**Kick-off: crop-spraying drone**

A brand that supplies spraying contractors, through dealers and its own web shop, wants a multirotor drone that sprays fields and orchards where tractors can't go. We plan 10,000 a year at an ex-works cost of $4,000 without battery.

**Work.** It carries 16 litres (16 kg) and sprays at least 4 l/min at 3 bar over a band of at least 5 m. It takes contractors' own flat-fan tips with the 15 mm flange of ISO 8169. It keeps its height and its rows in dust, spray mist and darkness.

**Power.** Contractors own the packs and chargers: 51.8 V, 17.5 Ah, 6.2 kg. The pack's body is 190 × 88 mm and hangs 170 mm below a ledge, which has a six-blade connector in its underside; a notch in the pack's side, 46 mm above the ledge, takes a catch. Full, the aircraft must hover for 10 minutes on an average of 4.6 kW.

**Flight.** With its pack and an empty tank it weighs 28 kg at most. Peak lift is at least 1.7 times the full take-off weight. It must come down under control, full, with one drive stopped.

**Strength.** The structure takes twice each rotor's peak static thrust. The landing gear takes twice the full weight on one side.

**Handling.** Packed, it stands on a 1,200 × 800 mm pallet and is under 850 mm high; one person packs it without tools. Between flights, fresh liquid and a fresh pack go in within a minute.

**Environment.** 0 to 40 °C, crop chemicals, and a hose-down every evening.

**Returns.** We expect broken propellers and burnt motors. A dealer must be able to change either with hand tools.

**Maker.** A plastics and light-metal manufacturer with its own electronics line. It can't lay up carbon composite, and its tools for large hollow plastic goods open in two halves only.

**Design reasoning**

## What 41 kg asks of the rotors

At the brief's limits, take-off mass is 28 + 16 = 44 kg, and peak lift must reach 75 kgf.

| Rotors | Hover / peak each | Verdict |
|---|---|---|
| 4 | 11 / 18.7 kgf | can't stay level with one stopped |
| **6** | 7.3 / 12.5 kgf | four can still carry it |
| 8 | 5.5 / 9.4 kgf | two more motors, controllers and folds to pay for |

Six it is. The design comes to 24.7 kg with its pack, so 40.7 kg full and 6.8 kgf per rotor. If one stops, its opposite idles and four carry 10.2 kgf each.

I size the blades for 13.5 kgf at peak, which is 132 N. Doubled, each arm must carry 265 N.

## Arms that pass each other

Four arms reach 630 mm from fold to rotor; the nose and tail arms reach 346. Neighbouring discs, 838 mm across, stay at least 15 mm apart in plan.

- **Unplugged arms** leave six power connectors open to dust and spray.
- **Folding all arms down** fails: 630 + 63 mm of pod is longer than the 516 to 557 mm below the side hinges.
- **Chosen:** the side arms swing flat and the short ones hang down, since 346 + 63 mm fits under their hinges at 550.

The rear side hinges sit 41 mm lower than the front ones and lean 20°, so those arms dip as they swing forward. The front pair then folds back above them. Packed, the aircraft is about 1,030 × 670 × 732 mm.

## Blades and motors

Each propeller has two pivoting blades of glass-filled nylon. Carbon would be lighter and stiffer, but misses both the cost and the maker's trade. The blades are therefore thick at the root and strongly tapered. I estimate 6.9 kgf at 2,450 rpm and flutter no lower than 4,800 rpm when soaked, against 3,500 at peak.

Hover takes about 2.5 N m: × 257 rad/s = 0.64 kW, or 3.8 kW for six. A direct-drive outrunner (75 rpm/V, 2.5 N m rated, 5.5 peak) needs no reducer. Two 6901 bearings carry its shaft, with a spacer between their inner rings and a 0.15 mm gap below the upper outer ring, so the clamping screw can't load the balls.

Each pod is rolled 3° on its arm, so that thrust adds to its rotor's yaw torque.

## A fold without rattle

At the hinge pin, 265 N × 0.63 m = 167 N m. A snap latch would gain play with wear. Instead, a sleeve slides over the joint and screws along an M48 × 2 thread until its bore wedges on a 1.5° cone, which takes up wear. If the sleeve carried everything, it would see about 35 MPa. Eight turns by hand free it.

The tube is 35 × 1 mm aluminium 7075. At the socket's mouth, 265 N × 542 mm / 883 mm³ = 163 MPa, about a third of yield. A carbon tube would cost more and have to be bought in.

## A hollow ring round tank and battery

Open plates would need separate housings for the wiring. I use a hollow ring of two nylon mouldings with 3 mm walls, sealed at their seam. It runs out into six horns, and three M6 screws hold each arm's root. Diagonal ribs stiffen the beam behind the battery, which the rear arm twists.

Cross ribs bed each root. At 3.1 mm under the root they might reach 102 MPa in compression, against 110 for moist nylon at room temperature and less at 40 °C, and a crushed bed could let an arm go in flight. So they are 4.9 mm thick there: 102 × 3.1 / 4.9 = 65 MPa. The nylon could lose 40% of its strength to heat before they crush.

## Liquid that leaves with its tank

Filling a fixed tank would use up the minute. This tank lifts out by a handle moulded into it, and so does the pack, once its latch is pulled. A seat on the landing gear's crossbar opens the tank's valve as it lands; the valve shuts on lifting. A 48 mm funnel guides the coupling in.

One large pump would need valves to balance the arms. Four small ones each feed a pair of tips: 2 × 0.6 = 1.2 l/min, from pumps rated at 1.5. The tips hang under the four side pods, where the downwash spreads the spray. Diaphragm valves stop drips.

Ultrasound and cameras suffer in wash, mist and darkness, so a rotating radar under the crossbar measures height. Two satellite antennas, 316 mm apart, give position and heading.

## What each piece is made of

| Pieces | Material | Process | What it asks |
|---|---|---|---|
| Frame, pod covers, blades, clamps, leg sockets | PA6-GF30 | injection moulding | draft, even walls |
| Roots, knuckles, motor mounts, bases, bells, radar base | aluminium A380 | die casting, machined at fits | stock on bores and cones |
| Lock sleeves | PBT-GF30 | moulding, then turning | stock in the bore |
| Arm tubes | 7075-T6 | sawn, drilled | a drilling jig per arm |
| Legs, skids, braces, crossbar | 6061-T6 | sawn, drilled | straight tubes, moulded clamps |
| Pump bracket, hub plates | 5052-H32, 6061-T6 | stamping | flat blanks, one bend at most |
| Tank | HDPE | rotational moulding | two-part mould |
| Nose cover, cowl, radar dome | ASA | injection moulding | draft |
| Nozzle bodies | acetal | injection moulding | threads cut afterwards |
| Boot, tank and nozzle gaskets | FKM | moulded or die-cut | resists crop chemicals |

The tank's mould can't form a threaded neck behind the handle, so the neck is moulded apart and spin-welded on.

Bought: stators, magnet rings, bearings, pumps, flow meter, valves, tips, hose fittings, camera, antennas and connectors.

## Leads and hoses

The pack plugs onto upright blades as it is lowered. A board beneath feeds six fused pairs of leads, 15 A each in hover. They run inside the frame and tubes and pass beside each hinge pin, on the outside of the fold. Controllers sit in the pods, next to their motors. Hoses are clipped under the side arms.

## Building and mending it

Arms with their motors, power board and harness go into the lower frame; then come sealant, upper frame and root screws. Landing gear, spray module, avionics, nozzles and propellers follow.

Four screws release a propeller. For a motor, the pod's cover comes off too (four screws), then four more from below.

## Check against the brief

| Target | Verdict |
|---|---|
| 16 litres | about 16.2 to the foot of the neck; to be tested |
| 4 l/min at 3 bar | 8 × 0.6 = 4.8 by the tips' rating; the pumps' flow at that pressure to be tested |
| 5 m band | to be tested |
| ISO 8169 tips; given pack | met: 15 mm flange in a 16.3 mm cap; 190 × 88 mm pack in a 191 × 89 mm well, 170 mm below its ledge, catch at 46 |
| Height and rows in mist and darkness | to be tested |
| 10 min at 4.6 kW | needs 767 of 906 Wh; power to be tested |
| 28 kg | met: 24.7 |
| Lift 1.7 × weight | 81 / 40.7 = 2.0 calculated; to be tested |
| One drive stopped | lift is enough, 4 × 13.5 = 54 kgf for 40.7, but takes about 2.5 × 10.2 / 6.8 = 3.8 N m, half above the motors' rating; how long they bear that is to be worked out, control to be tested |
| Twice peak thrust | tube holds; root beds at 65 of 110 MPa, calculated; beds, hinge, pod clamp and frame to be tested |
| Twice the weight on one side | a front leg takes two thirds of 800 N: 530 N × 96 mm / 387 mm³ = 131 MPa at its socket, about half of yield; whole gear to be tested |
| Pallet, 850 mm high | met: 1,030 × 670 × 732 mm |
| Packing by one person without tools | sleeves and latch work by hand; to be tested |
| One-minute turnaround | to be tested |
| 0 to 40 °C, chemicals, hose | to be tested |
| Propeller or motor with hand tools | met |
| $4,000 | not costed, which takes quotes at 10,000 a year; aluminium and glass-filled nylon in place of carbon, and moulded or cast shapes, serve it |

Weak spots, which stay open:

- A full tank holds the motors at their rated torque; they gain margin only as it empties. Their windings' temperature at 40 °C must be worked out before release; if it is too high, they need a larger stator.
- The 65 MPa in the frame's root beds is an estimate, and the first thing to load-test. The beds are thicker than the walls round them, so the skin may sink there; a moulding analysis must show how far.
- Some frame ribs meet the skin without a radius, and need one before the moulds are cut.
- Changing an arm's root means opening the sealed seam. The brand has yet to be asked whether its dealers must do that.
- The aircraft has no stop button; the pack's switch and the remote control cut the drives.

design.py (build123d, millimetres) builds the pieces and their assembly, and ends with product, the parts list, where each made piece names the folder of its shop programs. Its other words: bodies: what moves as one, the first standing still; joins: how the copies of a body hold; joints: a tree, each at 0 in the pose drawn; stops: copies that meet at the end of a range; cables: drawn only; order: each copy with the way it comes from, and how far; show: about six seconds of the product at work; limbs: a latch, tab or flap that bends as part of its piece; carries: the load of its use; yearly: how many are made in a year; spec: the ratings, loads, sizes and flows of such a product; drives: what moves each axis; tools: tool points with their payload; balances: it walks, flies, swims or balances. Part 1 of 4:

FILE: design.py
"""Six-rotor crop sprayer with folding arms, a 16 litre tank and eight nozzles. The nose points to -y."""

import functools
import itertools
import math

from build123d import *


ADD, CUT, KEEP = Mode.ADD, Mode.SUBTRACT, Mode.INTERSECT
FAR = 400  # reach of a cut that passes through everything
DRAFT, CORE_DRAFT, DIE_DRAFT, SHUT_OFF = 1, 0.6, 2, 3.5  # the last where steel closes on steel
PILOT_29, PILOT_35, PILOT_48 = 2.4, 2.9, 4  # holes for thread-forming screws
CLEAR_M3, CLEAR_35, CLEAR_M4, CLEAR_48, CLEAR_M6 = 3.4, 3.9, 4.5, 5.3, 6.6
RIVET_HOLE, GROMMET_HOLE, STANDOFF_HOLE = 4.1, 12, 4.2
SEAL_T, SEAL_GAP = 2, 1.6  # flat seals, free and squeezed
CLAMP_GAP = 0.2  # each half of a clamp stays this far off the parting

# Arms
SWEEP, LONG_ARM, SHORT_ARM = 25, 630, 346
SIDE_X, FRONT_Y, REAR_Y, CENTRE_Y = 260, -152, 180, 342
FRONT_Z, REAR_Z, CENTRE_Z = 557, 516, 550
NOSE_RISE, FRONT_RISE, REAR_RISE, TAIL_RISE = 1.5, 4.5, 1, 5
CANT = 3  # each pod is rolled on its arm to add to its rotor's yaw torque: the sense alternates with the spin
FRONT_LEAN, REAR_LEAN = 5, 20  # the side hinges lean, so that the rear arms and their blades fold under the front ones
ARMS = {  # pivot, heading, rise, roll of the hinge, length to the rotor
    "front": ((0, -CENTRE_Y, CENTRE_Z), -90, NOSE_RISE, 90, SHORT_ARM),
    "front left": ((SIDE_X, FRONT_Y, FRONT_Z), -SWEEP, FRONT_RISE, 180 + FRONT_LEAN, LONG_ARM),
    "rear left": ((SIDE_X, REAR_Y, REAR_Z), SWEEP, REAR_RISE, REAR_LEAN, LONG_ARM),
    "rear": ((0, CENTRE_Y, CENTRE_Z), 90, TAIL_RISE, 90, SHORT_ARM),
    "rear right": ((-SIDE_X, REAR_Y, REAR_Z), 180 - SWEEP, REAR_RISE, 180 - REAR_LEAN, LONG_ARM),
    "front right": ((-SIDE_X, FRONT_Y, FRONT_Z), 180 + SWEEP, FRONT_RISE, -FRONT_LEAN, LONG_ARM),
}
SIDE_FOLD, CENTRE_FOLD, BLADE_FOLD, BLADE_STOW = 117, 99, 101, 90
TUBE_D, TUBE_WALL = 35, 1
TUBE_START, TUBE_END = 42, -112  # from the pivot; from the rotor
CLIP_X, CLIP_W, HOSE_D, HOSE_DROP = (192, 400), 8, 8, 24
LINK_X, LINK_HOLE = 170, 6  # the antenna's plug and lead enter the tube on its neutral axis
ARM_RIVET_X = 66  # two rivets clock and back up the glued socket

# Fold hinge: x along the arm, the pivot on z, folding toward -y; inside the sleeve
SHANK_D, SHANK_END, ROOT_BORE = 44, -120, 40
CONE_D, CONE_ANGLE, CONE_FROM, ROOT_FACE = 49, 1.5, -53, -39.5  # the sleeve wedges onto this cone, which runs on to the ears' tips
LOCK_D, LOCK_PITCH = 48, 2  # M48 x 2
BARREL_D, EAR_R, EAR_FLARE, WEB_Y, WEB_BACK = 45, 12, 2, 16, 22
FORK_GAP, TONGUE, CABLE_GAP, ROOT_WAY, KNUCKLE_WAY = 35.6, 33, 21, 12, 9
KNUCKLE_FACE, COLLAR_END, SOCKET_END, SOCKET_D, SOCKET_BORE = 38, 54, 88, 40, 35.2
PIN_D, PIN_L, BUSH_D, BUSH_L = 8, 45, 10, 7.5  # one pin through both ears
PIN_SEAT = PIN_D - 0.01  # reamed under size, so that the pin is always tight
BUSH_FLANGE, DRAG_D, DRAG_T = 15, 20, 1.7  # rubber washers between the ears keep a folded arm where it is put
DRAG_BORE = 14.6  # stretched over the bush's flange
PEG_D = 5
NODE_X, NODE_RIB, NODE_TAP = (-78, -108), 8.8, 8.6  # the frame's M6 screws are tapped into two ribs inside the shank
RELIEF_X = (-50, -45)  # a groove in the cone thins the wall where those ribs end
SLEEVE_FROM, SLEEVE_TO, SLEEVE_THREAD, SLEEVE_TRAVEL, SLEEVE_RIBS = -53, 53, 15, 100, 12
SLEEVE_CONE = 22  # from here the sleeve's bore runs straight, to pass over the knuckle's thread

# Motor pod: the origin is where the rotor's axis meets the tube's
POD_D, POD_END, NECK_W, POD_TOP, POD_WALL = 126, -190, 61, 24, 1.8
COVER_DEPTH, BOWL_D, BOWL_DEPTH = 21, 88, 34
SADDLE_X, POD_PEG_X = (-176, -122), -150
POD_SCREWS = [(x, y) for x in SADDLE_X for y in (-23, 23)]
POD_SEAT, LID_SEAT, POD_TAP = -3, 27, 11  # the screws' heads bear here; each end of a post is tapped so deep
LID_FROM, LID_TO, LID_W, LID_TOP, FIN_TOP = -187, -72, 56, 42, 46
ESC_FROM, ESC_TO, ESC_W, ESC_WAIST, ESC_Z, BOARD_T = -183, -77, 50, 33, 27, 1.6
ESC_SCREWS, ESC_TAP = [(-177, 0), *[(x, y) for x in (-135, -82) for y in (-21, 21)]], 8
SUPPLY_X, PHASE_X, LEAD_PITCH, WINDING_X, FET_X = -106, -82, 6.5, -41, -125
CAN_D, CAN_H, CANS = 12.5, 35, [(-93.5, y) for y in (-13, 0, 13)]  # the bridge's capacitors hang under the board, between its two sockets
PHASE_PLUG_H, PHASE_HOLE, BEACON_Y = 19, 3, 13
STEM_X, STEM_SCREW_Y, STEM_FLANGE = -86, 18, 4
LENS_SCREWS, DRAINS = [(0, -28), (0, 28)], [(-20, 0), (20, 0)]
LENS_D, LENS_H = 80, 15

# Motor 10015
STATOR_D, STATOR_BORE, STATOR_Z, STATOR_H, SLOTS, POLES = 100, 62, 35, 15, 36, 42
MOTOR_D, YOKE_BORE, YOKE_Z, BELL_RIM, BELL_TOP = 110, 107, 27, 56, 66
SHAFT_D, SPIGOT_D, BEARING_D, BEARING_W, BEARING_Z = 12, 16, 24, 6, (28, 46)  # bearing 6901
BEARING_SEAT, JOURNAL = BEARING_D - 0.01, SHAFT_D - 0.01  # fits M7 and g6; the shaft's screw clamps both inner rings through a spacer
BEARING_FLOAT = 0.15  # the upper seat is so much deeper, and its bearing is pressed by both rings down to the spacer: the screw never loads the balls
BASE_D, BASE_TOP, BASE_SPIGOT, BASE_BOSS, MOTOR_SEAT = 66, 52, 29, 35, 20
MOTOR_SCREWS = [(22, 0), (0, 22), (-22, 0), (0, -22)]

# Propeller 33 x 9 inch
PROP_D, PROP_PITCH, BLADE_PIVOT = 838, 229, 35
PLATE_L, PLATE_W, PLATE_T, EYE_D, EYE_T, WASHER_T, SHOULDER_D = 100, 48, 3, 30, 8, 1, 8  # ISO 7379 screw
HUB_SCREWS = [(x, y) for x in (-16, 16) for y in (-16, 16)]  # their spacers stop the folding blades
BLADE_PIVOTS = [(BLADE_PIVOT, 0), (-BLADE_PIVOT, 0)]
HUB_GAP, SPACER_SHANK = EYE_T + 2 * WASHER_T, 6
FACING = 0.4  # stock on the bell's crown, which is faced square to the shaft
BLADE_Z = BELL_TOP + PLATE_T + HUB_GAP / 2
CAMBER = 0.03  # of the chord: lift acts on the line of the sections' centres of mass, and doesn't twist the blade
INCIDENCE = 3.5  # of the chords to the pitch's helix: 6.9 kgf at 2450 rpm, 13.5 kgf at 3500
BLADE_SHAPE = ((0, 0, 0), (0.04, 0.45, 0.55), (0.14, 0.83, 0.9), (0.32, 1, 1), (0.65, 0.68, 0.95), (0.9, 0.21, 0.7), (1, 0, 0))  # share of the chord, and of the thickness in aerofoil and neck
BLADE_ROWS = [  # radius, leading edge, trailing edge, thickness, share of the pitch angle and camber
    (44, 11, -11, 5.3, 0), (62, 13, -13, 5.8, 0), (90, 24, -28, 5.8, 0.6), (125, 32, -37, 5.8, 1), (165, 32, -38, 5.8, 1), (215, 29, -35, 5.4, 1),
    (270, 25, -31, 4.6, 1), (325, 22, -25, 3.6, 1), (375, 19, -18, 2.7, 1), (405, 15, -12, 2.1, 1), (PROP_D / 2, 10, -5, 1.8, 1)]  # the tip's mass leads, against flutter
DAMPER_BORE, DAMPER_CORD, EYE_GROOVE = 14, 2.5, 2  # an O-ring in the eye presses on the washer
EYE_PLAY = 0.5  # off the eye's top, so that only the O-ring drags, also when the nylon has swollen

# Frame
FRAME_WALL, FLOOR_Z, DECK_Z, FORE_DECK_Z = 3, 486, 550, 582
FRAME_ROWS = [  # round one side from nose to tail: the widest line (x, y), the edge of the deck and the edge of the floor
    ((30, -290), (3, -290, 578), (3, -290, 519)),  # front horn
    ((31, -262), (3, -262, 579), (3, -262, 517)),
    ((35, -228), (6, -230, 580), (6, -230, 508)),
    ((60, -224), (20, -216, FORE_DECK_Z), (16, -210, FLOOR_Z)),
    ((100, -224), (90, -208, FORE_DECK_Z), (50, -202, FLOOR_Z)),
    ((150, -223), (126, -200, FORE_DECK_Z), (118, -180, FLOOR_Z)),
    ((190, -205), (158, -178, FORE_DECK_Z), (142, -162, FLOOR_Z)),  # shoulder under the antenna
    ((183, -160), (166, -144, FORE_DECK_Z), (152, -140, FLOOR_Z)),
    ((210, -161), (196, -128, FORE_DECK_Z), (164, -122, FLOOR_Z)),  # front side horn
    ((236, -107), (198, -120, FORE_DECK_Z), (184, -114, FLOOR_Z)),
    ((202, -84), (168, -88, FORE_DECK_Z), (185, -84, FLOOR_Z)),
    ((199, -48), (164, -58, DECK_Z), (187, -54, FLOOR_Z)),
    ((192, -22), (161, -32, DECK_Z), (172, -24, FLOOR_Z)),
    ((186, 4), (160, 4, DECK_Z), (156, 4, FLOOR_Z)),  # waist
    ((196, 56), (163, 56, DECK_Z), (185, 56, FLOOR_Z)),
    ((200, 112), (165, 118, DECK_Z), (185, 108, FLOOR_Z)),
    ((240, 137), (178, 138, DECK_Z), (198, 147, FLOOR_Z)),  # rear side horn
    ((215, 192), (175, 144, DECK_Z), (195, 153, FLOOR_Z)),
    ((166, 176), (144, 166, DECK_Z), (144, 154, FLOOR_Z)),
    ((146, 202), (126, 188, DECK_Z), (116, 184, FLOOR_Z)),
    ((124, 230), (108, 203, DECK_Z), (102, 204, FLOOR_Z)),
    ((70, 233), (60, 204, DECK_Z), (56, 206, FLOOR_Z)),
    ((38, 236), (26, 205, DECK_Z), (16, 212, FLOOR_Z)),
    ((32, 250), (10, 216, 573), (6, 240, 506)),
    ((31, 266), (3, 240, 574), (3, 266, 513)),
    ((30, 290), (3, 290, 575), (3, 290, 515))]  # rear horn
SEAT_FACE, SEAT_HALF, BED_HALF = -61, 38, 34  # at each root, in the hinge's coordinates
NODE_SEAT, NODE_HEAD = 28, 13.6  # the flanges of a root's screws bear this far from its axis
FORE_SEAM, MID_SEAM, TAIL_SEAM = 549, 516, 542
SEAM = [(-FAR, FORE_SEAM), (-84, FORE_SEAM), (-40, MID_SEAM), (222, MID_SEAM), (254, TAIL_SEAM), (FAR, TAIL_SEAM)]
TIE_SCREWS, TIE_SEAT, TIE_WELL = [(side * x, y) for side in (1, -1) for x, y in ((50, -194), (168, 10), (116, 180))], 4, 10.4  # they draw the halves together, from below
TRUSS = [(27, 202), (27, 238), (94, 200), (116, 232)]  # ribs that keep the beam behind the battery from twisting under the rear arm
TRUSS_T, TRUSS_GAP = 1.8, 14  # at their tips; the arm's leads run between those of the two halves
TRUSS_DRAINS = [(x, 209) for x in (-90, -35, 0, 35, 90)]  # one in each of its pockets
WELL_PLAY = 1.5
POWER_Y, POWER_Z, POWER_L, POWER_W = 88, 497, 244, 32
POWER_SCREWS = [(x, POWER_Y - 11.5) for x in (-104, -34, 34, 104)]
HATCH_L, HATCH_W, HATCH_T, HATCH_RIB, BAY_X = 278, 40, 2, 6, (43, 124)  # the plugs are reached between these
HATCH_SCREWS = [(x, y) for x in (-132, 132) for y in (-12, 12)]
DECK_SPRUE = (0, -110.5)  # a pip under the nose cover takes the gate, clear of all else
PLUG_X = {"front": 71, "front left": 93, "rear left": 115, "rear": -71, "rear right": -115, "front right": -93}
PLUG_L, PLUG_W, PLUG_H, PLUG_POLES, POLE_HOLE = 28, 10, 22, 18, 4.5
SOCKET_L, SOCKET_W, SOCKET_SCREWS = 56, 14, [(-35.5, 0), (35.5, 0)]  # the battery's
BLADES_X, HARNESS = (-20, -12, -4, 4, 12, 20), {"commands": (47.5, -7), "supply": (47.5, 8), "spray": (-47.5, -7)}
FLOOR_HOLES = [(-12, -196), (12, -196), (-124, -138)]
FLOOR_DRAINS = [(0, -125), *[(side * x, y) for side in (-1, 1) for x, y in ((105, -115), (150, 9), (70, POWER_Y))]]  # one in each bay

# Avionics under the nose cover
AVIONICS_Y, FLIGHT_L, FLIGHT_W, FLIGHT_Z = -153, 120, 54, 586
FLIGHT_SCREWS = [(x, y) for x in (-55, 55) for y in (-22, 22)]
CASE_L, CASE_W, CASE_H, CASE_FLANGE, GASKET_T = 132, 66, 20, 2.5, 2
FOAM_T, POST_D = 3, 7  # the gasket, free; the posts that stop its squeeze
CASE_SCREWS = [(x, y) for x in (-73, 73) for y in (-24, 24)]
CASE_ROOF, BREATHER = CASE_H - 1.8, (56, -7)  # the barometer's static port
HEADER_L, HEADER_W, HEADER_Y, HEADER_H, HEADER_PLUG = 84, 10, 19, 25, 8  # its plugs stand on the case's roof
HEADER_PLUGS = {"right RTK": (-38, 7), "radar": (-29, 8), "camera": (-21, 6), "spray bus": (-13, 8), "right link": (-4.5, 7),  # place and width
                "left link": (4.5, 7), "supply": (15, 8), "commands": (27, 12), "left RTK": (38, 7)}
HAND_HOLE, HAND_RIM = ((86, -174, 6), (112, -174, 6), (130, -153, 6), (130, -134, 4), (86, -134, 6)), 4  # the leads come up through the deck on both sides of the case
INERTIAL_XY, INERTIAL_L, INERTIAL_W, DAMPER_T, MASS_T = (-29, -15), 24, 20, 4, 3  # gyros, compass and barometer ride on a brass plate, on a gel pad
NOSE_TOP, NOSE_FRONT, NOSE_REAR, NOSE_WALL, NOSE_LEDGE, LEDGE_HALF = 636, -204, -103, 2, 5, 84
NOSE_SCREWS = [(-94, -186), (94, -186), (-118, -124), (118, -124)]
RTK_X, RTK_Y, RTK_TOP, RTK_D = 158, -182, 718, 39
RTK_SCREWS, RTK_FOOT, RTK_TURN = [(-24, 0), (24, 0)], 3.5, 58

# Tank and battery
TANK_HALF, TANK_FRONT, TANK_REAR, TANK_WING, TANK_WALL = 132, -98, 64, 160, 3
SUMP_Z, TANK_DECK, TANK_TOP, TANK_EDGE = 240, 612, 732, 10
FILLER_Z, FILLER_SPIGOT = 662, 6  # the filler stands on a dome behind the handle, above the 16 litre level
FILLER_Y, FILLER_HOLE, FILLER_D, FILLER_H, FILLER_PITCH = 16, 56, 62, 18, 4  # a moulded canister thread
BEAD_H, BEAD_W, BEAD_FLANK, BEAD_Z, BEAD_TURNS, BEAD_PLAY = 0.95, 2.4, 30, 7, 2, 0.2  # low enough for the cap to be stripped off its core
CAP_SKIRT, CAP_TOP, CAP_SEAL, VENT_D = 14, 2.4, (60, 52), 6
OUTLET_Y, OUTLET_HOLE, OUTLET_D, SEAT_Z, SEAT_SCREW, SEAT_FLANGE = 16, 22, 16, 205, 21, 3
SEAT_POST, SEAT_TOP, CUP_D, CUP_BORE = 13, 32, 29, 23
FUNNEL_D, FUNNEL_WALL = 48, 2  # the funnel finds the coupling of a tank that is cocked in its well
SENSOR_Z, SENSOR_TOP, SENSOR_T, SENSOR_LUG = -2, 6, 2.6, 1.5  # level with the seat's outlet, under the air that is trapped round the coupling
BOOT_FOOT, BOOT_TOP, BOOT_SEAT, BOOT_GRIP = 13, 21, 25, 0.4  # the boot is squeezed into the cup, down to a ledge
BOOT_LUG_Z, BOOT_LUG_W, BOOT_LUG_H = 18, 8, 2.5  # its two lugs snap into windows of the cup
GUIDE_BORE, GUIDE_L, LIP_Z, LIP_BORE, BOOT_WALL = 16.2, 2.5, 10, 14, 1.2  # its bore centres the tank's coupling, and the lip below seals on it
BATTERY_HALF, BATTERY_FRONT, BATTERY_REAR, BATTERY_FOOT, BATTERY_TOP, BATTERY_LEDGE = 95, 112, 200, 380, 630, 106
BATTERY_CATCH, GRIP_Y, GRIP_W = 596, 138, 26  # the latch's ledge; the handle spans a hollow in the top
LATCH_Y, LATCH_W, LATCH_FOOT, LATCH_SCREWS = 156, 30, 4, [(11, -8), (11, 8)]

# Spray module
BRACKET_Y, BRACKET_T, BRACKET_HALF, BRACKET_FOOT, BRACKET_LIP, BEND_R = -174, 2, 114, 413, 28, 2  # it ends inside the cowl's rim
BRACKET_SCREWS = [(x, -157) for x in (-102, -54, 54, 102)]
PUMP_X, PUMP_Z, PUMP_INLET, PUMP_SCREWS = (-81, -27, 27, 81), 358, 34, [(-8, 64), (8, 64)]
PUMP_OUTLET, PUMP_LEAD, PUMP_SHAFT, PUMP_FOOT = (12, 15), 78, 44, 11
METER_Z, METER_OUT, METER_INLET, METER_BARB = 388, 16, -15, 30  # the meter's barrel lies across the inner pumps' heads
METER_SCREWS = [(x, PUMP_Z + 9) for x in PUMP_X[1:3]]
MANIFOLD_Z, MANIFOLD_HALF, MANIFOLD_WAIST, MANIFOLD_LUG, PORT_D, PORT_L = 341, 96, 12, 15, 10, 17
MANIFOLD_SCREWS = [(x, MANIFOLD_LUG) for x in PUMP_X[::3]]
PORT_NOSE, PORT_CORD, PORT_SEAL = 7.5, 1.8, 6  # O-ring 7.5 x 1.8
GROMMETS = [*[(x, PUMP_Z + PUMP_LEAD) for x in PUMP_X], (0, 436)]
COWL_WALL, COWL_GAP, COWL_NOSE, COWL_TABS = 2, 1, -300, [(x, z) for x in (-108, 108) for z in (442, 468)]
COWL_ROWS = [  # from the middle outward: x, and the control points (y, z) of the side view from chin to brow
    (15, (-236, 416), (-278, 432), (-304, 458), (-302, 500), (-254, 506), (-247, 524), (-240, 536)),  # nose
    (42, (-236, 416), (-272, 434), (-297, 458), (-295, 498), (-253, 506), (-247, 524), (-240, 536)),
    (50, (-232, 412), (-248, 430), (-254, 458), (-254, 490), (-251, 508), (-247, 526), (-240, 540)),  # hollow
    (64, (-228, 402), (-254, 420), (-264, 456), (-271, 490), (-272, 514), (-266, 540), (-246, 552)),  # cheek
    (88, (-226, 404), (-250, 422), (-261, 458), (-268, 490), (-269, 514), (-264, 540), (-245, 552)),
    (101, (-216, 414), (-234, 430), (-243, 460), (-249, 490), (-251, 512), (-249, 534), (-238, 548)),
    (101, (-200, 434), (-210, 444), (-216, 464), (-219, 486), (-220, 504), (-218, 522), (-214, 534))]  # flat of the flank
CAMERA_Z, CAMERA_EYES, CAMERA_SCREW, CAMERA_SEAT = 475, (-18, 0, 18), 15.5, -276
CAMERA_SCREWS = [(0, CAMERA_Z - CAMERA_SCREW), (0, CAMERA_Z + CAMERA_SCREW)]
SPRAY_Z, SPRAY_L, SPRAY_W = 463, 140, 34  # on the bracket's front, where it is plugged before the cowl goes on
SPRAY_SCREWS, PUMP_SOCKETS = [(x, z) for x in (-44, 44) for z in (-12, 12)], [(x, 7) for x in (-58, -30, 30, 58)]
SPRAY_SOCKETS = {"supply": (12, 4), "bus": (-10, 4), "flow meter": (-7, -8), "level sensor": (7, -8)}

# Nozzle drops
CROSS_Z, NOZZLE_X, NOZZLE_D, EYE_H, EYE_MOUTH, SPLITTER_Z, SPLITTER_Y = -203, 90, 13, 16, 12.1, -155, 19
VALVE_Z, VALVE_FACE, NOZZLE_TOP, NOZZLE_END, NOZZLE_THREAD, NOZZLE_PITCH = -45, 21, 20, -68, 18, 1.5  # the drip valve's M18 x 1.5
UNION_D, UNION_THREAD, UNION_MOUTH, UNION_CONE, UNION_STOP = 14, 7, 10.1, 12, 7  # M14 x 1.5 compression end for 8 mm hose, DIN 2353 8L
TIP_FLANGE, TIP_T, TIP_D, TIP_FLATS, GASKET_D, GASKET_BORE = 15, 2, 10, 8, 16.5, 8  # ISO 8169 tip; the gasket is tight in the cap, and keeps the tip in it
BAYONET_D, LUG_D, LUG_R, LUG_Z, LUG_TURN, DETENT, NOZZLE_SKIRT = 16, 4, 10, 3, 90, 0.2, 8  # quarter-turn cap
FAN_TURN, KEY_W, KEY_R = 5, 2.2, 8  # the cap's slot turns each fan past its neighbour, and a key clocks the body in the stem

# Landing gear
TRACK, SKID_Z, SKID_FROM, SKID_L, FOOT_Y = 528, 14, -262, 600, (-48, 124)
SPLAY, RAKE = 12, 4
LEG_D, BAR_D, GEAR_WALL, TEE_WALL, TEE_RUN, TEE_BRANCH, TEE_FLOOR, TEE_PEG = 22, 18, 1.2, 2.6, 44, 40, 15, 29
TEE_SCREW, TEE_SEAT, TEE_BOSS = 5, 4, 10  # off the tubes; under the head; round the thread
BRACE_UP, CROSSBAR_UP = 178, 237  # along the leg
LEG_SOCKET, LEG_FLANGE, LEG_STOP, LEG_RIVET = 46, 4, 8, 32
HIP_W, HIP_L, GUSSET_X, GUSSET_H = 42, 60, 4, 30
LEG_SCREWS = [(x, y) for x in (-14, 14) for y in (-22, 22)]

# Radar: z along the drum, from the back of its base
RADAR_X, RADAR_Z, RADAR_D, RADAR_L, RADAR_SEAM, RADAR_ROUND = -15, 176, 106, 150, 30, 24
DOME_WALL, DOME_LAP, DOME_SCREW, DOME_TURNS = 2.4, 16, 5, (30, 150, 270)  # the dome slides over the base's spigot
RADAR_GROOVE, GROOVE_W, GROOVE_D, RADAR_CORD = 41, 2.8, 97.5, 2  # O-ring 97 x 2
RADAR_SCREWS, HANGER_T, HANGER_BOSS = [(-25, 58), (25, 58)], 3, 9
CARRIER_X = RADAR_X + RADAR_SEAM
SCAN_Z, SCAN_H, SCAN_SCREWS = 3, 26, [(-11, 0), (11, 0)]
VANE_HALF, VANE_W, VANE_L, VANE_T, VANE_STUDS, STANDOFF_H = 22, 44, 80, 1.5, (16, 72), 6
RADAR_BOARD_L, RADAR_BOARD_W = 70, 52


def tan(degrees):
    return math.tan(math.radians(degrees))


def cos(degrees):
    return math.cos(math.radians(degrees))


def spot(place, x=0, y=0, z=0):
    """A point of a placed piece, in the product's coordinates."""
    return [round(v, 3) for v in (place * Pos(x, y, z)).position]


def way(place, x=0, y=0, z=0):
    """A direction of a placed piece, in the product's coordinates."""
    return [round(v, 6) for v in ((place * Pos(x, y, z)).position - place.position).normalized()]


# Where the groups stand
FLIP = Rot(180, 0, 0)
ARM_AT = [Pos(pivot) * Rot(0, 0, heading) * Rot(0, -rise, 0) for pivot, heading, rise, _, _ in ARMS.values()]
HINGE_AT = [at * Rot(arm[3], 0, 0) for at, arm in zip(ARM_AT, ARMS.values())]
TUBE_AT = [at * Rot((-1) ** i * CANT, 0, 0) for i, at in enumerate(ARM_AT)]
POD_AT = [at * Pos(arm[4], 0, 0) for at, arm in zip(TUBE_AT, ARMS.values())]
ROTOR_AT = [at * Rot(0, 0, 90) for at in POD_AT]
BLADE_AT = [[at * Rot(0, 0, turn) * Pos(BLADE_PIVOT, 0, BLADE_Z) for turn in (0, 180)] for at in ROTOR_AT]
SIDE_ARMS, CENTRE_ARMS, REAR_ARMS = (1, 2, 4, 5), (0, 3), (2, 4)
HOSE_SIDE = {1: -1, 2: 1, 4: -1, 5: 1}  # the hose comes down ahead of the front stems and behind the rear ones
STEM_AT = [POD_AT[i] * Pos(STEM_X, 0, 0) * Rot(0, 0, 90 - 90 * HOSE_SIDE[i]) for i in SIDE_ARMS]
LINK_AT = {i: TUBE_AT[i] * Pos(LINK_X, 0, 0) * Rot(0, 0, turn) for i, turn in zip(REAR_ARMS, (0, 180))}
NOZZLE_AT = [POD_AT[i] * Pos(STEM_X + x, 0, CROSS_Z) for i in SIDE_ARMS for x in (-NOZZLE_X, NOZZLE_X)]
SKID_AT = [Pos(side * TRACK / 2, 0, SKID_Z) * Rot(0, -side * SPLAY, 0) for side in (1, -1)]
LEG_AT = [at * Pos(0, y, 0) * Rot(RAKE, 0, 0) for at in SKID_AT for y in FOOT_Y]
LEG_SIDE = (1, 1, -1, -1)
LEG_L = (FLOOR_Z - SKID_Z) / cos(SPLAY) / cos(RAKE)
HIP_AT = [Pos(*spot(at, z=LEG_L)) for at in LEG_AT]
CROSSBAR_HALF, CROSSBAR_Y, CROSSBAR_Z = spot(LEG_AT[0], z=CROSSBAR_UP)
CROSSBAR_AT = Pos(0, CROSSBAR_Y, CROSSBAR_Z) * Rot(math.degrees(math.atan(tan(RAKE) / cos(SPLAY))), 0, 0)
RADAR_AT = Pos(RADAR_X, CROSSBAR_Y, RADAR_Z) * Plane.YZ.location
CARRIER_AT = RADAR_AT * Pos(0, 0, RADAR_SEAM)
DOME_SCREWS = [Rot(0, 0, turn) * Pos(RADAR_D / 2 - 0.2, 0, RADAR_SEAM + DOME_SCREW) * Rot(0, 90, 0) for turn in DOME_TURNS]
VANE_AT = RADAR_AT * Pos(0, 0, SCAN_Z + SCAN_H)
VANE_SIDES = [VANE_AT * Rot(0, 0, turn) * Plane.XZ.offset(VANE_HALF - VANE_T).location for turn in (0, 180)]
PUMP_AT = [Pos(x, BRACKET_Y + BRACKET_T, PUMP_Z) for x in PUMP_X]
METER_AT = Pos(0, BRACKET_Y + BRACKET_T, METER_Z)
RTK_AT = [Pos(side * RTK_X, RTK_Y, FORE_DECK_Z) * Rot(0, 0, side * RTK_TURN) for side in (1, -1)]
FLIGHT_AT = Pos(0, AVIONICS_Y, FLIGHT_Z)
CASE_AT = Pos(0, AVIONICS_Y, FORE_DECK_Z + GASKET_T)
FORWARD, REARWARD = Rot(90, 0, 0), Rot(-90, 0, 0)  # z of the piece to the nose; to the tail
SPRAY_AT = Pos(0, BRACKET_Y + BRACKET_T - STANDOFF_H, SPRAY_Z) * FORWARD
INERTIAL_AT = FLIGHT_AT * Pos(*INERTIAL_XY, BOARD_T + DAMPER_T + MASS_T)
HATCH_AT = Pos(0, POWER_Y, DECK_Z - HATCH_T)
HATCH_LAND, POWER_TOP = DECK_Z - HATCH_T - GASKET_T, POWER_Z + BOARD_T
LATCH_AT = Pos(BATTERY_LEDGE, LATCH_Y, DECK_Z)
NODE_AT = [at * Rot(arm[3] - 90 * round(arm[3] / 90), 0, 0) for at, arm in zip(ARM_AT, ARMS.values())]  # z runs up through each root's tapped holes
NODE_SCREW_AT = {1: [at * Pos(x, 0, NODE_SEAT) for at in NODE_AT for x in NODE_X], -1: [at * FLIP * Pos(NODE_X[0], 0, NODE_SEAT) for at in NODE_AT]}
HIP_SCREWS = [tuple(spot(at, *p)[:2]) for at in HIP_AT for p in LEG_SCREWS]


# Sketches and features that many pieces share

def outline(*corners, grow=0):
    """A face through corners (u, v) or (u, v, radius), grown all round."""
    with BuildSketch() as sketch:
        with BuildLine():
            Polyline(*[tuple(c[:2]) for c in corners], close=True)
        make_face()
        for c in corners:
            if len(c) > 2:
                fillet(sketch.vertices().sort_by_distance((*c[:2], 0))[0], c[2])
        if grow:
            offset(amount=grow, kind=Kind.INTERSECTION)
    face = sketch.face()
    return face if face.normal_at().Z > 0 else -face


def both(*half):
    """Corners of one side, and their mirror images."""
    return (*half, *[(-c[0], *c[1:]) for c in half[::-1]])


def box_corners(u0, u1, v0, v1, r=0):
    return [(u, v, r) if r else (u, v) for u, v in ((u0, v0), (u1, v0), (u1, v1), (u0, v1))]


def oblong(u0, u1, v0, v1, r=0):
    return outline(*box_corners(u0, u1, v0, v1, r))


def centred(length, width, r=0):
    return oblong(-length / 2, length / 2, -width / 2, width / 2, r)


def pad(face, z0, z1, taper=0, mode=ADD, plane=Plane.XY):
    """Extrudes a face from z0 to z1; it narrows toward z1."""
    extrude(plane.offset(z0) * face, z1 - z0, taper=taper, mode=mode)


def across(face, plane=Plane.YZ, mode=ADD):
    pad(face, -FAR, FAR, mode=mode, plane=plane)


def peg(d, z0, z1, points=((0, 0),), taper=0, mode=ADD, plane=Plane.XY):
    """Round bosses, d across at z0; they narrow toward z1."""
    high = abs(z1 - z0)
    radii = (d / 2, d / 2 - high * tan(taper))
    with Locations(*[plane.location * Pos(u, v, (z0 + z1) / 2) for u, v in points]):
        if taper:
            Cone(*(radii if z1 > z0 else radii[::-1]), high, mode=mode)
        else:
            Cylinder(d / 2, high, mode=mode)


def bore(d, z0, z1, points=((0, 0),), taper=0, plane=Plane.XY):
    peg(d, z0, z1, points, taper, CUT, plane)


def pilot(d, z0, z1, points, plane=Plane.XY, mode=CUT):
    """Moulded holes for thread-forming screws, which enter at z0."""
    peg(d + 0.1, z0, z1, points, CORE_DRAFT, mode, plane)


def turned(*profile, mode=ADD, plane=Plane.XY):
    """Revolves corners (r, z) about the plane's z."""
    revolve(plane * (Plane.XZ * outline(*profile)), Axis(plane.origin, plane.z_dir), mode=mode)


def rib(a, b, z0, z1, thick, taper=CORE_DRAFT, mode=ADD):
    """An upright rib from a to b, thick at its root z0."""
    run = Vector(*b) - Vector(*a)
    tip = thick / 2 - abs(z1 - z0) * tan(taper)
    pad(outline(*both((thick / 2, z0), (tip, z1))), 0, run.length, mode=mode, plane=Plane(Vector(*a), x_dir=Vector(0, 0, 1).cross(run), z_dir=run))


def blend(part, z, r=0.8):
    """Rounds the roots of all that stands on the largest level face at z."""
    floor = max((f for f in part.faces().filter_by(Plane.XY) if abs(f.center().Z - z) < 0.01), key=lambda f: f.area)
    fillet([e for wire in floor.inner_wires() for e in wire.edges()], r)


def spans(polygon):
    """Divides a control polygon at the middles of its legs: each three points make one arc of a smooth curve."""
    middles = [polygon[0], *[(a + b) / 2 for a, b in zip(polygon[1:-2], polygon[2:-1])], polygon[-1]]
    return list(zip(middles, polygon[1:-1], middles[1:]))


def lofted(sections):
    """The faces of a smooth loft along sections, each given by the control points of one curve."""
    return [Face.make_bezier_surface(net) for net in zip(*map(spans, zip(*sections)))]


def mitres(normals):
    """How far each corner of a polygon moves when all its legs move by 1 along their normals."""
    return [normals[0], *[(a + b) / (1 + a.dot(b)) for a, b in zip(normals, normals[1:])], normals[-1]]


def ring(outside, inside, high):
    with BuildPart() as part:
        peg(outside, 0, high)
        bore(inside, 0, high)
    return part.part


def tube(d, wall, z0, z1, rivets):
    """A sawn tube along z, cross-drilled along x."""
    with BuildPart() as part:
        peg(d, z0, z1)
        bore(d - 2 * wall, z0, z1)
        for z in rivets:
            bore(RIVET_HOLE, -d, d, [(0, z)], plane=Plane.YZ)
    return part.part


def board(face, screws=()):
    with BuildPart() as part:
        pad(face, 0, BOARD_T)
        if screws:
            bore(3.2, 0, BOARD_T, screws)
    return part.part


# Fold hinge and arm

def ear_outline(x_end):
    """An ear seen along the pivot: round at the pin, running to x_end, and out to the web on that side of the pivot."""
    side = math.copysign(1, x_end)
    with BuildSketch() as sketch:
        Circle(EAR_R)
        add(outline((0, -EAR_R), (x_end, -EAR_R - EAR_FLARE), (x_end, WEB_BACK), (side * 0.1, WEB_BACK), (0, WEB_Y)))
    return sketch.face()


def cone_radius(x):
    return CONE_D / 2 + (EAR_R - x) * tan(CONE_ANGLE)


def flats(width):
    """Trims ears to a width along the pivot, with draft."""
    half, edge = width / 2, width / 2 - 30 * tan(DRAFT)
    across(outline((-30, -edge), (0, -half), (30, -edge), (30, edge), (0, half), (-30, edge)), mode=KEEP)


def hinge_gap(floor, width, web, taper):
    """The room between two ears, open toward -y."""
    with BuildPart() as gap:
        half = width / 2 - web * tan(taper)
        pad(oblong(floor, -floor, -half, half, 2), -web, 30, -taper, plane=Plane.XZ)
        fillet(gap.edges().group_by(Axis.Y)[-1], 1.5)
    return gap.part


def fork_gap(stop=None):
    with BuildPart() as gap:
        add(hinge_gap(ROOT_FACE - 0.1, FORK_GAP, WEB_Y, DRAFT))
        floor, mouth = (FORK_GAP / 2 - 0.01 - y * tan(DRAFT) for y in (WEB_Y, -31))
        across(outline((-31, -mouth), (WEB_Y - 0.01, -floor, 7.2), (WEB_Y - 0.01, floor, 7.2), (-31, mouth)), mode=KEEP)  # broad fillets tie the ears to the web
        if stop:  # a cheek on each ear, which the tongue's edge meets
            near, far = (spot(Rot(0, 0, -stop), x, -EAR_R - EAR_FLARE * x / (KNUCKLE_FACE + 1))[:2] for x in (5, 18))
            pad(outline(far, near, (-EAR_R - 0.4, WEB_Y + 1), (-18, WEB_Y + 1), (-17.4, far[1])), -20, 20, mode=CUT)
            add(hinge_gap(ROOT_FACE + 10, CABLE_GAP + 1, WEB_Y, DRAFT))
    return gap.part


def tongue_gap():
    return hinge_gap(KNUCKLE_FACE + 0.1, CABLE_GAP, WEB_Y + 1, DRAFT)


def arm_root(machined, stop=None):
    stock, screws = 0 if machined else 0.3, Plane.XZ if stop else Plane.XY
    cone = [(cone_radius(x) + stock, x) for x in (CONE_FROM + 0.7 * stock, ROOT_FACE, EAR_R - 1.5 - 2.5 * stock)]
    relief = [(cone_radius(RELIEF_X[0]) + stock, RELIEF_X[0]), (SHANK_D / 2, RELIEF_X[0] + 0.4, 1.5), (SHANK_D / 2, RELIEF_X[1] - 0.4, 1.5), (cone_radius(RELIEF_X[1]) + stock, RELIEF_X[1])]
    with BuildPart() as fork:
        pad(ear_outline(ROOT_FACE), -30, 30)
        turned((0, ROOT_FACE), *cone[1:], (CONE_D / 2 - 1, EAR_R + 1), (0, EAR_R + 1), mode=KEEP, plane=Plane.YZ)
    with BuildPart() as root:
        turned((ROOT_BORE / 2, SHANK_END), (SHANK_D / 2 - 0.6, SHANK_END), (SHANK_D / 2, SHANK_END + 0.6), (SHANK_D / 2, CONE_FROM - 0.4, 1.5), cone[0], *relief, cone[1],
               (ROOT_WAY, ROOT_FACE + 0.8), (ROOT_WAY + 0.2, ROOT_FACE - 3.5), (ROOT_BORE / 2 - 1.5, ROOT_FACE - 3.5, 2), plane=Plane.YZ)
        add(fork.part)
        add(fork_gap(stop), mode=CUT)
        for side in (-1, 1):
            foot = oblong(-NODE_RIB / 2, NODE_RIB / 2, side * (SHANK_D / 2 - NODE_TAP + 0.4), side * (ROOT_BORE / 2 + 0.4), 1)
            pad(foot, SHANK_END, ROOT_FACE - 3, -CORE_DRAFT, plane=Plane(screws.location * Plane.YZ.location))
        if machined:
            bore(PIN_SEAT, -30, 30)
            bore(6, -30, 30, [(x, 0) for x in NODE_X], plane=screws)  # M6
    return root.part


def make_side_root(machined=True):
    return arm_root(machined)


def make_centre_root(machined=True):
    return arm_root(machined, CENTRE_FOLD)


def make_knuckle(machined=True):
    with BuildPart() as tongue:
        pad(ear_outline(KNUCKLE_FACE + 1), -30, 30)
        peg(BARREL_D - 0.2, -EAR_R - 1, KNUCKLE_FACE + 1, mode=KEEP, plane=Plane.YZ)
        flats(TONGUE)
        bore(2 * KNUCKLE_WAY + 0.6, 0, KNUCKLE_FACE + 1, plane=Plane.YZ)
    with BuildPart() as knuckle:
        r, lead = SOCKET_BORE / 2, (LOCK_D - BARREL_D) / 2 + (0 if machined else 0.4)
        socket = [(r + 0.5, SOCKET_END), (r, SOCKET_END - 0.5), (r, TUBE_START)] if machined else [(r - 0.3, SOCKET_END), (r - 1.4, TUBE_START, 0.6)]
        turned((KNUCKLE_WAY, KNUCKLE_FACE - 1), (BARREL_D / 2, KNUCKLE_FACE), (BARREL_D / 2 + lead, KNUCKLE_FACE + lead), (BARREL_D / 2 + lead, COLLAR_END - lead), (BARREL_D / 2, COLLAR_END),
               (SOCKET_D / 2, COLLAR_END + 1, 1), (SOCKET_D / 2, SOCKET_END - 2), (SOCKET_D / 2 - 0.8, SOCKET_END), *socket, (KNUCKLE_WAY + 0.3, TUBE_START), plane=Plane.YZ)
        add(tongue.part)
        add(tongue_gap(), mode=CUT)
        if machined:
            bore(BUSH_D, -30, 30)
            bore(RIVET_HOLE, -30, 30, [(ARM_RIVET_X, 0)], plane=Plane.XZ)
    return knuckle.part


def make_lock_sleeve(machined=True):
    nut, core, stock = SLEEVE_TO - SLEEVE_THREAD, LOCK_D / 2 - 1.5, 0 if machined else 0.3
    cone = [(cone_radius(x) - stock, x) for x in (SLEEVE_FROM, SLEEVE_CONE)] + [(cone_radius(SLEEVE_CONE) - 2 * stock, nut)]  # bored, so that it seats where the thread is full
    with BuildPart() as sleeve:
        turned((0, SLEEVE_FROM), (28.8, SLEEVE_FROM), (28.5, ROOT_FACE + 7), (27.7, ROOT_FACE + 15), (26.5, SLEEVE_TO, 1.5), (0, SLEEVE_TO), plane=Plane.YZ)
        for k in range(SLEEVE_RIBS):
            turned((0, ROOT_FACE), (2.4, ROOT_FACE), (2.1, -12), (1.4, 34), (0, 38), plane=Plane(Rot(360 * (k + 0.5) / SLEEVE_RIBS, 0, 0) * Pos(0, 26.1, 0) * Plane.YZ.location))  # grip
        turned((0, SLEEVE_FROM), *cone, (core + 0.15, nut), (core, SLEEVE_TO), (0, SLEEVE_TO), mode=CUT, plane=Plane.YZ)
        if machined:
            bore(LOCK_D, nut, SLEEVE_TO, plane=Plane.YZ)
    return sleeve.part


def make_friction_washer():
    return ring(DRAG_D, DRAG_BORE, DRAG_T)


def tube_holes(name):
    """Each hole in an arm's tube, as its diameter and a place on the axis whose z runs out through it."""
    i = list(ARMS).index(name)
    holes = [(PEG_D + 0.2, POD_AT[i] * Pos(POD_PEG_X, 0, 0))]  # clocks the motor mount
    holes += [(RIVET_HOLE, HINGE_AT[i] * Pos(ARM_RIVET_X, 0, 0) * side) for side in (FORWARD, REARWARD)]  # their angle to the first sets the rotor's cant
    holes += [(LINK_HOLE, LINK_AT[i] * REARWARD)] if i in LINK_AT else []
    return [(d, TUBE_AT[i].inverse() * at) for d, at in holes]


def arm_tube(name):
    length = ARMS[name][4]
    with BuildPart() as arm:
        peg(TUBE_D, TUBE_START, length + TUBE_END, plane=Plane.YZ)
        bore(TUBE_D - 2 * TUBE_WALL, 0, length, plane=Plane.YZ)
        for d, at in tube_holes(name):
            bore(d, 0, TUBE_D, plane=Plane(at))
    return arm.part


def make_long_tube_front_left():
    return arm_tube("front left")


def make_long_tube_rear_left():
    return arm_tube("rear left")


def make_long_tube_rear_right():
    return arm_tube("rear right")


def make_long_tube_front_right():
    return arm_tube("front right")


def make_short_tube_front():
    return arm_tube("front")


def make_short_tube_rear():
    return arm_tube("rear")


def make_hose_clip():
    with BuildPart() as clip:
        peg(TUBE_D + 4.4, 0, CLIP_W, taper=DRAFT)
        peg(HOSE_D + 5, 0, CLIP_W, [(0, -HOSE_DROP)], DRAFT)
        bore(TUBE_D + 0.2, 0, CLIP_W, taper=CORE_DRAFT)
        bore(HOSE_D + 0.8, 0, CLIP_W, [(0, -HOSE_DROP)], CORE_DRAFT)
    return clip.part


# Motor pod

def pod_outline(wall=0):
    with BuildSketch() as sketch:
        Circle(POD_D / 2 - wall)
        add(oblong(POD_END + wall, 0, wall - NECK_W / 2, NECK_W / 2 - wall, 10 - wall))
        fillet([v for v in sketch.vertices() if -POD_D / 2 < v.X < -30], 24 + wall)
    return sketch.face()


@functools.cache
def mount_body(wall=0):
    with BuildPart() as body:
        pad(pod_outline(wall), CLAMP_GAP - bool(wall), POD_TOP - wall, 1.5)
        fillet(body.edges().group_by(Axis.Z)[-1], 1.5 if wall else 1.8)
    return body.part


def screw_posts(d, z0, z1, taper, mode):
    """Posts round the pod's four screws, each run into the side wall."""
    for x, y in POD_SCREWS:
        with BuildSketch() as post:
            with Locations((x, y + math.copysign(6, y))):
                SlotCenterToCenter(12, d, rotation=90)
        pad(post.face(), z0, z1, taper, mode)


def make_motor_mount(machined=True):
    roof = POD_TOP - POD_WALL
    with BuildPart() as room:
        add(mount_body(POD_WALL))
        screw_posts(9, roof, -2, 1.2, CUT)
        for x in SADDLE_X:
            rib((x, -NECK_W), (x, NECK_W), roof, -2, 4, 1.5, CUT)
        for y in (-1, 1):
            rib((SADDLE_X[1], y * 21.5), (-22, y * 21.5), roof, 6, 2.6, DIE_DRAFT, CUT)  # from the clamp to the motor's seat
        turned((30, roof), (30.6, 8), (32.4, 8), (33, roof), mode=CUT)
        for x, y in ((1, 1), (1, -1)):
            rib((x * 22.3, y * 22.3), (x * 50, y * 50), roof, 12, 2.4, DIE_DRAFT, CUT)
        peg(10, roof, MOTOR_SEAT, MOTOR_SCREWS, 5, CUT)
        peg(8, roof, 18.5, ESC_SCREWS[:1], 3, CUT)
        peg(8, roof, 14.5, ESC_SCREWS[1:], 3, CUT)
    with BuildSketch() as window:
        add(oblong(SUPPLY_X - 6, PHASE_X + 5, -16.2, 16.2, 2))
        with Locations(CANS[1]):
            SlotCenterToCenter(CANS[2][1] - CANS[0][1], CAN_D + 1.3, rotation=90)
    with BuildPart() as mount:
        add(mount_body())
        add(room.part, mode=CUT)
        bore(TUBE_D, POD_END - 1, TUBE_END, plane=Plane.YZ)
        peg(PEG_D + 0.3, roof, TUBE_D / 2 - 2.5, [(POD_PEG_X, 0)], DIE_DRAFT)
        peg(7.3, POD_TOP, ESC_Z, ESC_SCREWS, 3)
        bore(BASE_SPIGOT + 0.3, roof, POD_TOP, taper=DIE_DRAFT)
        pad(window.face(), roof, POD_TOP, DIE_DRAFT, CUT)  # the controller's sockets and capacitors
        pad(oblong(WINDING_X - 5, WINDING_X + 5, -11, 11, 2), roof, POD_TOP, DIE_DRAFT, CUT)  # passes the stator's plug
        if machined:
            bore(CLEAR_M4, 0, POD_TOP, MOTOR_SCREWS)
            for d, z0, z1 in ((4, 0, POD_TAP), (3.3, 0, POD_TOP), (4, POD_TOP - POD_TAP, POD_TOP)):
                bore(d, z0, z1, POD_SCREWS)
            for x, y in ESC_SCREWS:
                turned((0, 0), (1.5, 0), (1.5, -ESC_TAP), (1.25, -ESC_TAP), (1.25, -ESC_TAP - 2), (0, -ESC_TAP - 2.75), mode=CUT, plane=Plane((x, y, ESC_Z)))  # M3
        else:
            bore(3.1, 0, 9, POD_SCREWS, 3)
    return mount.part


@functools.cache
def pod_cover_body(wall=0):
    with BuildPart() as body:
        pad(pod_outline(wall), bool(wall) - CLAMP_GAP, wall - COVER_DEPTH, 1.5)
        fillet(body.edges().group_by(Axis.Z)[0], 7 - wall)
        turned((0, -12), (BOWL_D / 2 + 14 - wall * 1.2, -12), (BOWL_D / 2 - wall * 0.6, wall - BOWL_DEPTH, 6 - wall), (0, wall - BOWL_DEPTH))
    return body.part

def make_pod_cover():
    floor, stem = POD_WALL - COVER_DEPTH, [(STEM_X, y) for y in (-STEM_SCREW_Y, STEM_SCREW_Y)]
    with BuildPart() as room:
        add(pod_cover_body(POD_WALL))
        for x, top in (*[(x, 2) for x in (*SADDLE_X, POD_PEG_X)], (STEM_X, -12)):
            rib((x, -NECK_W), (x, NECK_W), floor - 1, top, 2, mode=CUT)
            fillet([e for e in room.edges(Select.NEW) if e.bounding_box().min.Z < -1], 0.8)
        screw_posts(11.6, floor - 1, 2, DRAFT, CUT)
        fillet([e for e in room.edges(Select.NEW) if e.bounding_box().min.Z < -1], 0.6)
        peg(7.5, floor, -11, stem, DRAFT, CUT)
        peg(6.5, POD_WALL - BOWL_DEPTH, -25, LENS_SCREWS, DRAFT, CUT)
    with BuildPart() as cover:
        add(pod_cover_body())
        add(room.part, mode=CUT)
        bore(TUBE_D, POD_END - 1, TUBE_END, plane=Plane.YZ)
        bore(7.6, POD_SEAT, -COVER_DEPTH, POD_SCREWS, -CORE_DRAFT)
        bore(CLEAR_M4, POD_SEAT, 0, POD_SCREWS)
        pilot(PILOT_35, -11, -COVER_DEPTH, stem)
        pilot(PILOT_29, -25, -BOWL_DEPTH, LENS_SCREWS)
        bore(5, -BOWL_DEPTH, 0, DRAINS)
    return cover.part


@functools.cache
def lid_body(wall=0):
    with BuildPart() as body:
        pad(oblong(LID_FROM + wall, LID_TO - wall, wall - LID_W / 2, LID_W / 2 - wall, 8 - wall), POD_TOP - bool(wall), LID_TOP + 2, DIE_DRAFT)
        across(outline((-200, 0), (-60, 0), (-60, 30), (-108, LID_TOP, 30), (-200, LID_TOP), grow=-wall), Plane.XZ, KEEP)
        fillet([e for e in body.edges() if e.bounding_box().min.Z > POD_TOP + 2], 4 - wall)
    return body.part


def make_controller_lid():
    with BuildPart() as room:
        add(lid_body(1.6))
        screw_posts(12, LID_TOP, POD_TOP - 2, DIE_DRAFT, CUT)
    with BuildPart() as lid:
        add(lid_body())
        for y in range(-15, 16, 6):
            pad(oblong(LID_FROM + 7, -116, y - 1.3, y + 1.3, 1), LID_TOP - 0.5, FIN_TOP, 4)  # cooling fins
        blend(lid, LID_TOP)
        add(room.part, mode=CUT)
        screw_posts(7.7, LID_SEAT, FIN_TOP, -DIE_DRAFT, CUT)  # notches for the screws' heads
        bore(CLEAR_M4, LID_SEAT, POD_TOP, POD_SCREWS, -3)
    return lid.part


def make_lens():
    with BuildPart() as lens:
        r = LENS_D / 2
        turned((r, 0), (r - 4, -LENS_H, 5), (0, -LENS_H), (0, 2 - LENS_H), (r - 5.6, 2 - LENS_H, 3), (r - 2, 0))
        peg(9.6, 0, 1 - LENS_H, LENS_SCREWS, -DRAFT)
        bore(6.4, -2, -LENS_H, LENS_SCREWS, -DRAFT)
        bore(3.2, -2, 0, LENS_SCREWS)
        bore(3, -LENS_H, 0)  # drain
    return lens.part


# Motor and propeller

def make_motor_base(machined=True):
    seat, stator, low, high = BEARING_SEAT / 2, STATOR_BORE / 2, BEARING_Z[0] + BEARING_W, BEARING_Z[1] - BEARING_FLOAT
    foot, top = POD_TOP - POD_WALL, STATOR_Z + STATOR_H - 1
    if machined:
        inside = [(seat + 0.5, BASE_TOP), (seat, BASE_TOP - 0.5), (seat, high), (10.6, high), (10.6, low), (seat, low), (seat, foot + 0.5), (seat + 0.5, foot)]
        outside = [(stator - 0.02, STATOR_Z), (stator - 0.02, top - 0.5), (stator - 0.52, top)]
    else:
        inside = [(seat - 0.3, BASE_TOP), (seat - 0.6, high), (10.3, high), (10.1, 40), (10.3, low), (seat - 0.7, low), (seat - 0.3, foot)]
        outside = [(stator + 0.7, STATOR_Z), (stator + 0.3, top)]
    with BuildPart() as base:
        turned(*inside, (BASE_SPIGOT / 2 - 0.1, foot), (BASE_SPIGOT / 2, POD_TOP), (BASE_D / 2, POD_TOP), (BASE_D / 2 - 0.3, STATOR_Z), *outside,
               (29, top), (28.3, POD_TOP + 2, 1), (15.3, POD_TOP + 2, 1), (14.5, BASE_TOP))
        peg(8.4, POD_TOP + 1, BASE_BOSS, MOTOR_SCREWS, DIE_DRAFT)
        for x, y in MOTOR_SCREWS:
            rib((x * 0.64, y * 0.64), (x * 1.34, y * 1.34), POD_TOP + 1, BASE_BOSS - 1, 3, DIE_DRAFT)
        if machined:
            bore(4, POD_TOP, BASE_BOSS, MOTOR_SCREWS)
    return base.part


def make_rotor_bell(machined=True):
    spigot, under, top = YOKE_BORE / 2 + (-0.02 if machined else 0.4), BELL_TOP - 2.2, BELL_TOP + (0 if machined else FACING)
    with BuildPart() as bell:
        turned((0, BASE_TOP), (7.8, BASE_TOP), (9, BASE_TOP + 1.5), (9.5, under, 1), (45.4, under, 8), (51.2, BELL_RIM + 2), (51.5, BELL_RIM - 3),
               (spigot - 0.4, BELL_RIM - 3), (spigot, BELL_RIM - 2.6), (spigot, BELL_RIM), (MOTOR_D / 2, BELL_RIM), (MOTOR_D / 2 - 0.1, BELL_RIM + 1.6), (46.3, BELL_TOP, 10), (0, BELL_TOP))
        peg(8.6, under + 1, BELL_RIM + 1, HUB_SCREWS, DIE_DRAFT)
        for y in (-1, 1):
            rib((-33, -33 * y), (33, 33 * y), under + 0.2, BELL_RIM + 3, 2.6, 3)
        if machined:
            bore(SHAFT_D, BASE_TOP, top)
            bore(4, BELL_RIM, top, HUB_SCREWS)
        else:
            peg(85, BELL_TOP, top, taper=30)
            bore(SHAFT_D - 0.6, BASE_TOP, top, taper=1.5)
        bore(13.4, under - 1, top, [tuple(spot(Rot(0, 0, a), BLADE_PIVOT)[:2]) for a in range(0, 360, 30)], 3)  # cooling air; two take the propeller's nuts
    return bell.part


SHAFT_FOOT, SHAFT_HEAD, SHAFT_PRESS = BEARING_Z[0] + 0.2, BELL_TOP + 4, SHAFT_D + 0.02


def make_motor_shaft():
    with BuildPart() as shaft:
        r, head = JOURNAL / 2, SPIGOT_D / 2
        turned((0, SHAFT_FOOT), (r - 0.5, SHAFT_FOOT), (r, SHAFT_FOOT + 0.5), (r, BASE_TOP + 0.5), (SHAFT_PRESS / 2, BASE_TOP + 1.5), (SHAFT_PRESS / 2, BELL_TOP),
               (head, BELL_TOP), (head, SHAFT_HEAD), (0, SHAFT_HEAD))
        turned((0, 0), (2.5, 0), (2.5, 11), (2.1, 11), (2.1, 13.7), (0, 15), mode=CUT, plane=Plane.XY.offset(SHAFT_FOOT))  # M5
    return shaft.part


PLATE_CORNERS = both((21, -PLATE_W / 2, 20), (PLATE_L / 2, -13, 12), (PLATE_L / 2, 13, 12), (21, PLATE_W / 2, 20))
PIVOT_PUNCH = SHOULDER_D - 0.3


def plate_holes(screw_hole, pivot_hole):
    return [(SPIGOT_D + 0.2, [(0, 0)]), (pivot_hole, BLADE_PIVOTS), (screw_hole, HUB_SCREWS)]


def hub_plate(screw_hole):
    """The pivots are reamed 8 H7: each shoulder screw lies in double shear, and the blades' pulls meet in the plates."""
    with BuildPart() as plate:
        pad(outline(*PLATE_CORNERS), 0, PLATE_T)
        for d, points in plate_holes(screw_hole, SHOULDER_D):
            bore(d, 0, PLATE_T, points)
    return plate.part


def make_hub_plate():
    return hub_plate(SPACER_SHANK)


def make_hub_top_plate():
    return hub_plate(CLEAR_M4)


def blade_slope(radius, share):
    return share * math.tan(math.atan(PROP_PITCH / (2 * math.pi * radius)) + math.radians(INCIDENCE))


def blade_point(row, c, camber=CAMBER):
    """The mean line of a section, at the share c of its chord."""
    radius, lead, trail, _, share = row
    y = lead + (trail - lead) * c
    return y, y * blade_slope(radius, share) + 4 * camber * share * (lead - trail) * c * (1 - c)


def blade_section(row):
    """An aerofoil on its pitch line, with a land of 0.8 at each edge; it fills out toward the neck."""
    radius, _, _, thick, share = row
    shape = [(c, neck + share * (aerofoil - neck)) for c, aerofoil, neck in BLADE_SHAPE]
    skins = [[Vector(blade_point(row, c)) + (0, side * (0.4 + t * (thick - 0.8) / 2)) for c, t in shape] for side in (1, -1)]
    with BuildSketch(Plane.YZ.offset(radius - BLADE_PIVOT)) as section:
        with BuildLine():
            for skin in skins:
                add(Edge.make_spline(skin, parameters=[c ** 0.75 for c, _ in shape]))
            Line(skins[0][0], skins[1][0])
            Line(skins[0][-1], skins[1][-1])
        make_face()
    return section.sketch.face()


@functools.cache
def make_blade_ccw():
    top = EYE_T / 2 - EYE_PLAY
    with BuildPart() as blade:
        loft([blade_section(row) for row in BLADE_ROWS])
        turned((0, -EYE_T / 2), (EYE_D / 2 - 0.1, -EYE_T / 2), (EYE_D / 2, 0), (EYE_D / 2 - 0.1, top), (0, top), plane=Plane.XY.rotated((0, 0, 180)))
        for side in (-1, 1):
            floor = side * (EYE_T / 2 - EYE_GROOVE)
            turned((DAMPER_BORE / 2, side * EYE_T / 2), (DAMPER_BORE / 2 + 0.2, floor, 1), (11.3, floor, 1), (11.5, side * EYE_T / 2), mode=CUT)  # cored to an even wall
        bore(SHOULDER_D + 0.2, -EYE_T, EYE_T)
    return blade.part


def make_blade_cw():
    with BuildPart() as blade:
        mirror(make_blade_ccw(), Plane.XZ)
    return blade.part


# Nozzle drop

def make_drop_stem():
    top, under, eyes = -COVER_DEPTH, -COVER_DEPTH - STEM_FLANGE, [(-NOZZLE_X, 0), (NOZZLE_X, 0)]
    with BuildPart() as flange:
        pad(outline(*both((6, -25, 5), (18, 0, 12), (6, 25, 5))), under - 1, top)
        across(outline((-30, top), (-30, under + 0.15), (0, under - 0.15), (30, under + 0.15), (30, top)), mode=KEEP)  # draft
    with BuildPart() as stem:
        turned((0, top - 1), (13.5, top - 1), (11.6, top - 45), (10, CROSS_Z - 10, 3), (0, CROSS_Z - 10))
        add(flange.part)
        peg(15, -NOZZLE_X, NOZZLE_X, [(0, CROSS_Z)], plane=Plane.YZ)
        peg(NOZZLE_D + 4.6, CROSS_Z - EYE_H / 2, CROSS_Z + EYE_H / 2, eyes)
        for side in (-1, 1):
            for face in (-1, 1):
                pad(oblong(side * 10.6, side * (NOZZLE_X - 10.6), CROSS_Z - 5, CROSS_Z + 5, 1.5), face * 8, face * 1.3, 3, CUT, Plane.XZ)  # cored to an even wall
            pad(oblong(side * NOZZLE_X, side * (NOZZLE_X + 12), -EYE_MOUTH / 2, EYE_MOUTH / 2), CROSS_Z + EYE_H / 2, CROSS_Z - EYE_H, -CORE_DRAFT, CUT)  # the nozzle snaps in here
            pad(oblong(side * NOZZLE_X, side * (NOZZLE_X - KEY_R - 0.1), -KEY_W / 2 - 0.05, KEY_W / 2 + 0.05), CROSS_Z + EYE_H / 2, CROSS_Z - EYE_H, -CORE_DRAFT, CUT)
        bore(NOZZLE_D, CROSS_Z + EYE_H / 2, CROSS_Z - EYE_H, eyes, -CORE_DRAFT)
        turned((0, top), (11, top), (9.1, top - 45), (7.6, CROSS_Z - 7.5, 1.5), (0, CROSS_Z - 7.5), mode=CUT)
        bore(CLEAR_35, under, top, [(0, -STEM_SCREW_Y), (0, STEM_SCREW_Y)])
        peg(8, -8.5, 4 - SPLITTER_Y, [(0, SPLITTER_Z - 12)], 3, plane=Plane.XZ)
        bore(PILOT_29, 0, -SPLITTER_Y, [(0, SPLITTER_Z - 12)], plane=Plane.XZ)
    return stem.part


def nozzle_bores():
    socket, stop = HOSE_D / 2 + 0.1, NOZZLE_TOP - UNION_STOP
    cone = NOZZLE_TOP - (UNION_MOUTH / 2 - socket) / tan(UNION_CONE)
    turned((0, NOZZLE_TOP), (UNION_MOUTH / 2, NOZZLE_TOP), (socket, cone), (socket - 0.03, stop), (3.1, stop), (2.55, VALVE_Z + 3.4), (0, VALVE_Z + 3.4), mode=CUT)  # the ferrule's cone and the hose's stop
    turned((0, NOZZLE_END), (4.5, NOZZLE_END), (3.6, NOZZLE_END + 10), (3.4, VALVE_Z + 1.7), (0, VALVE_Z + 1.7), mode=CUT)
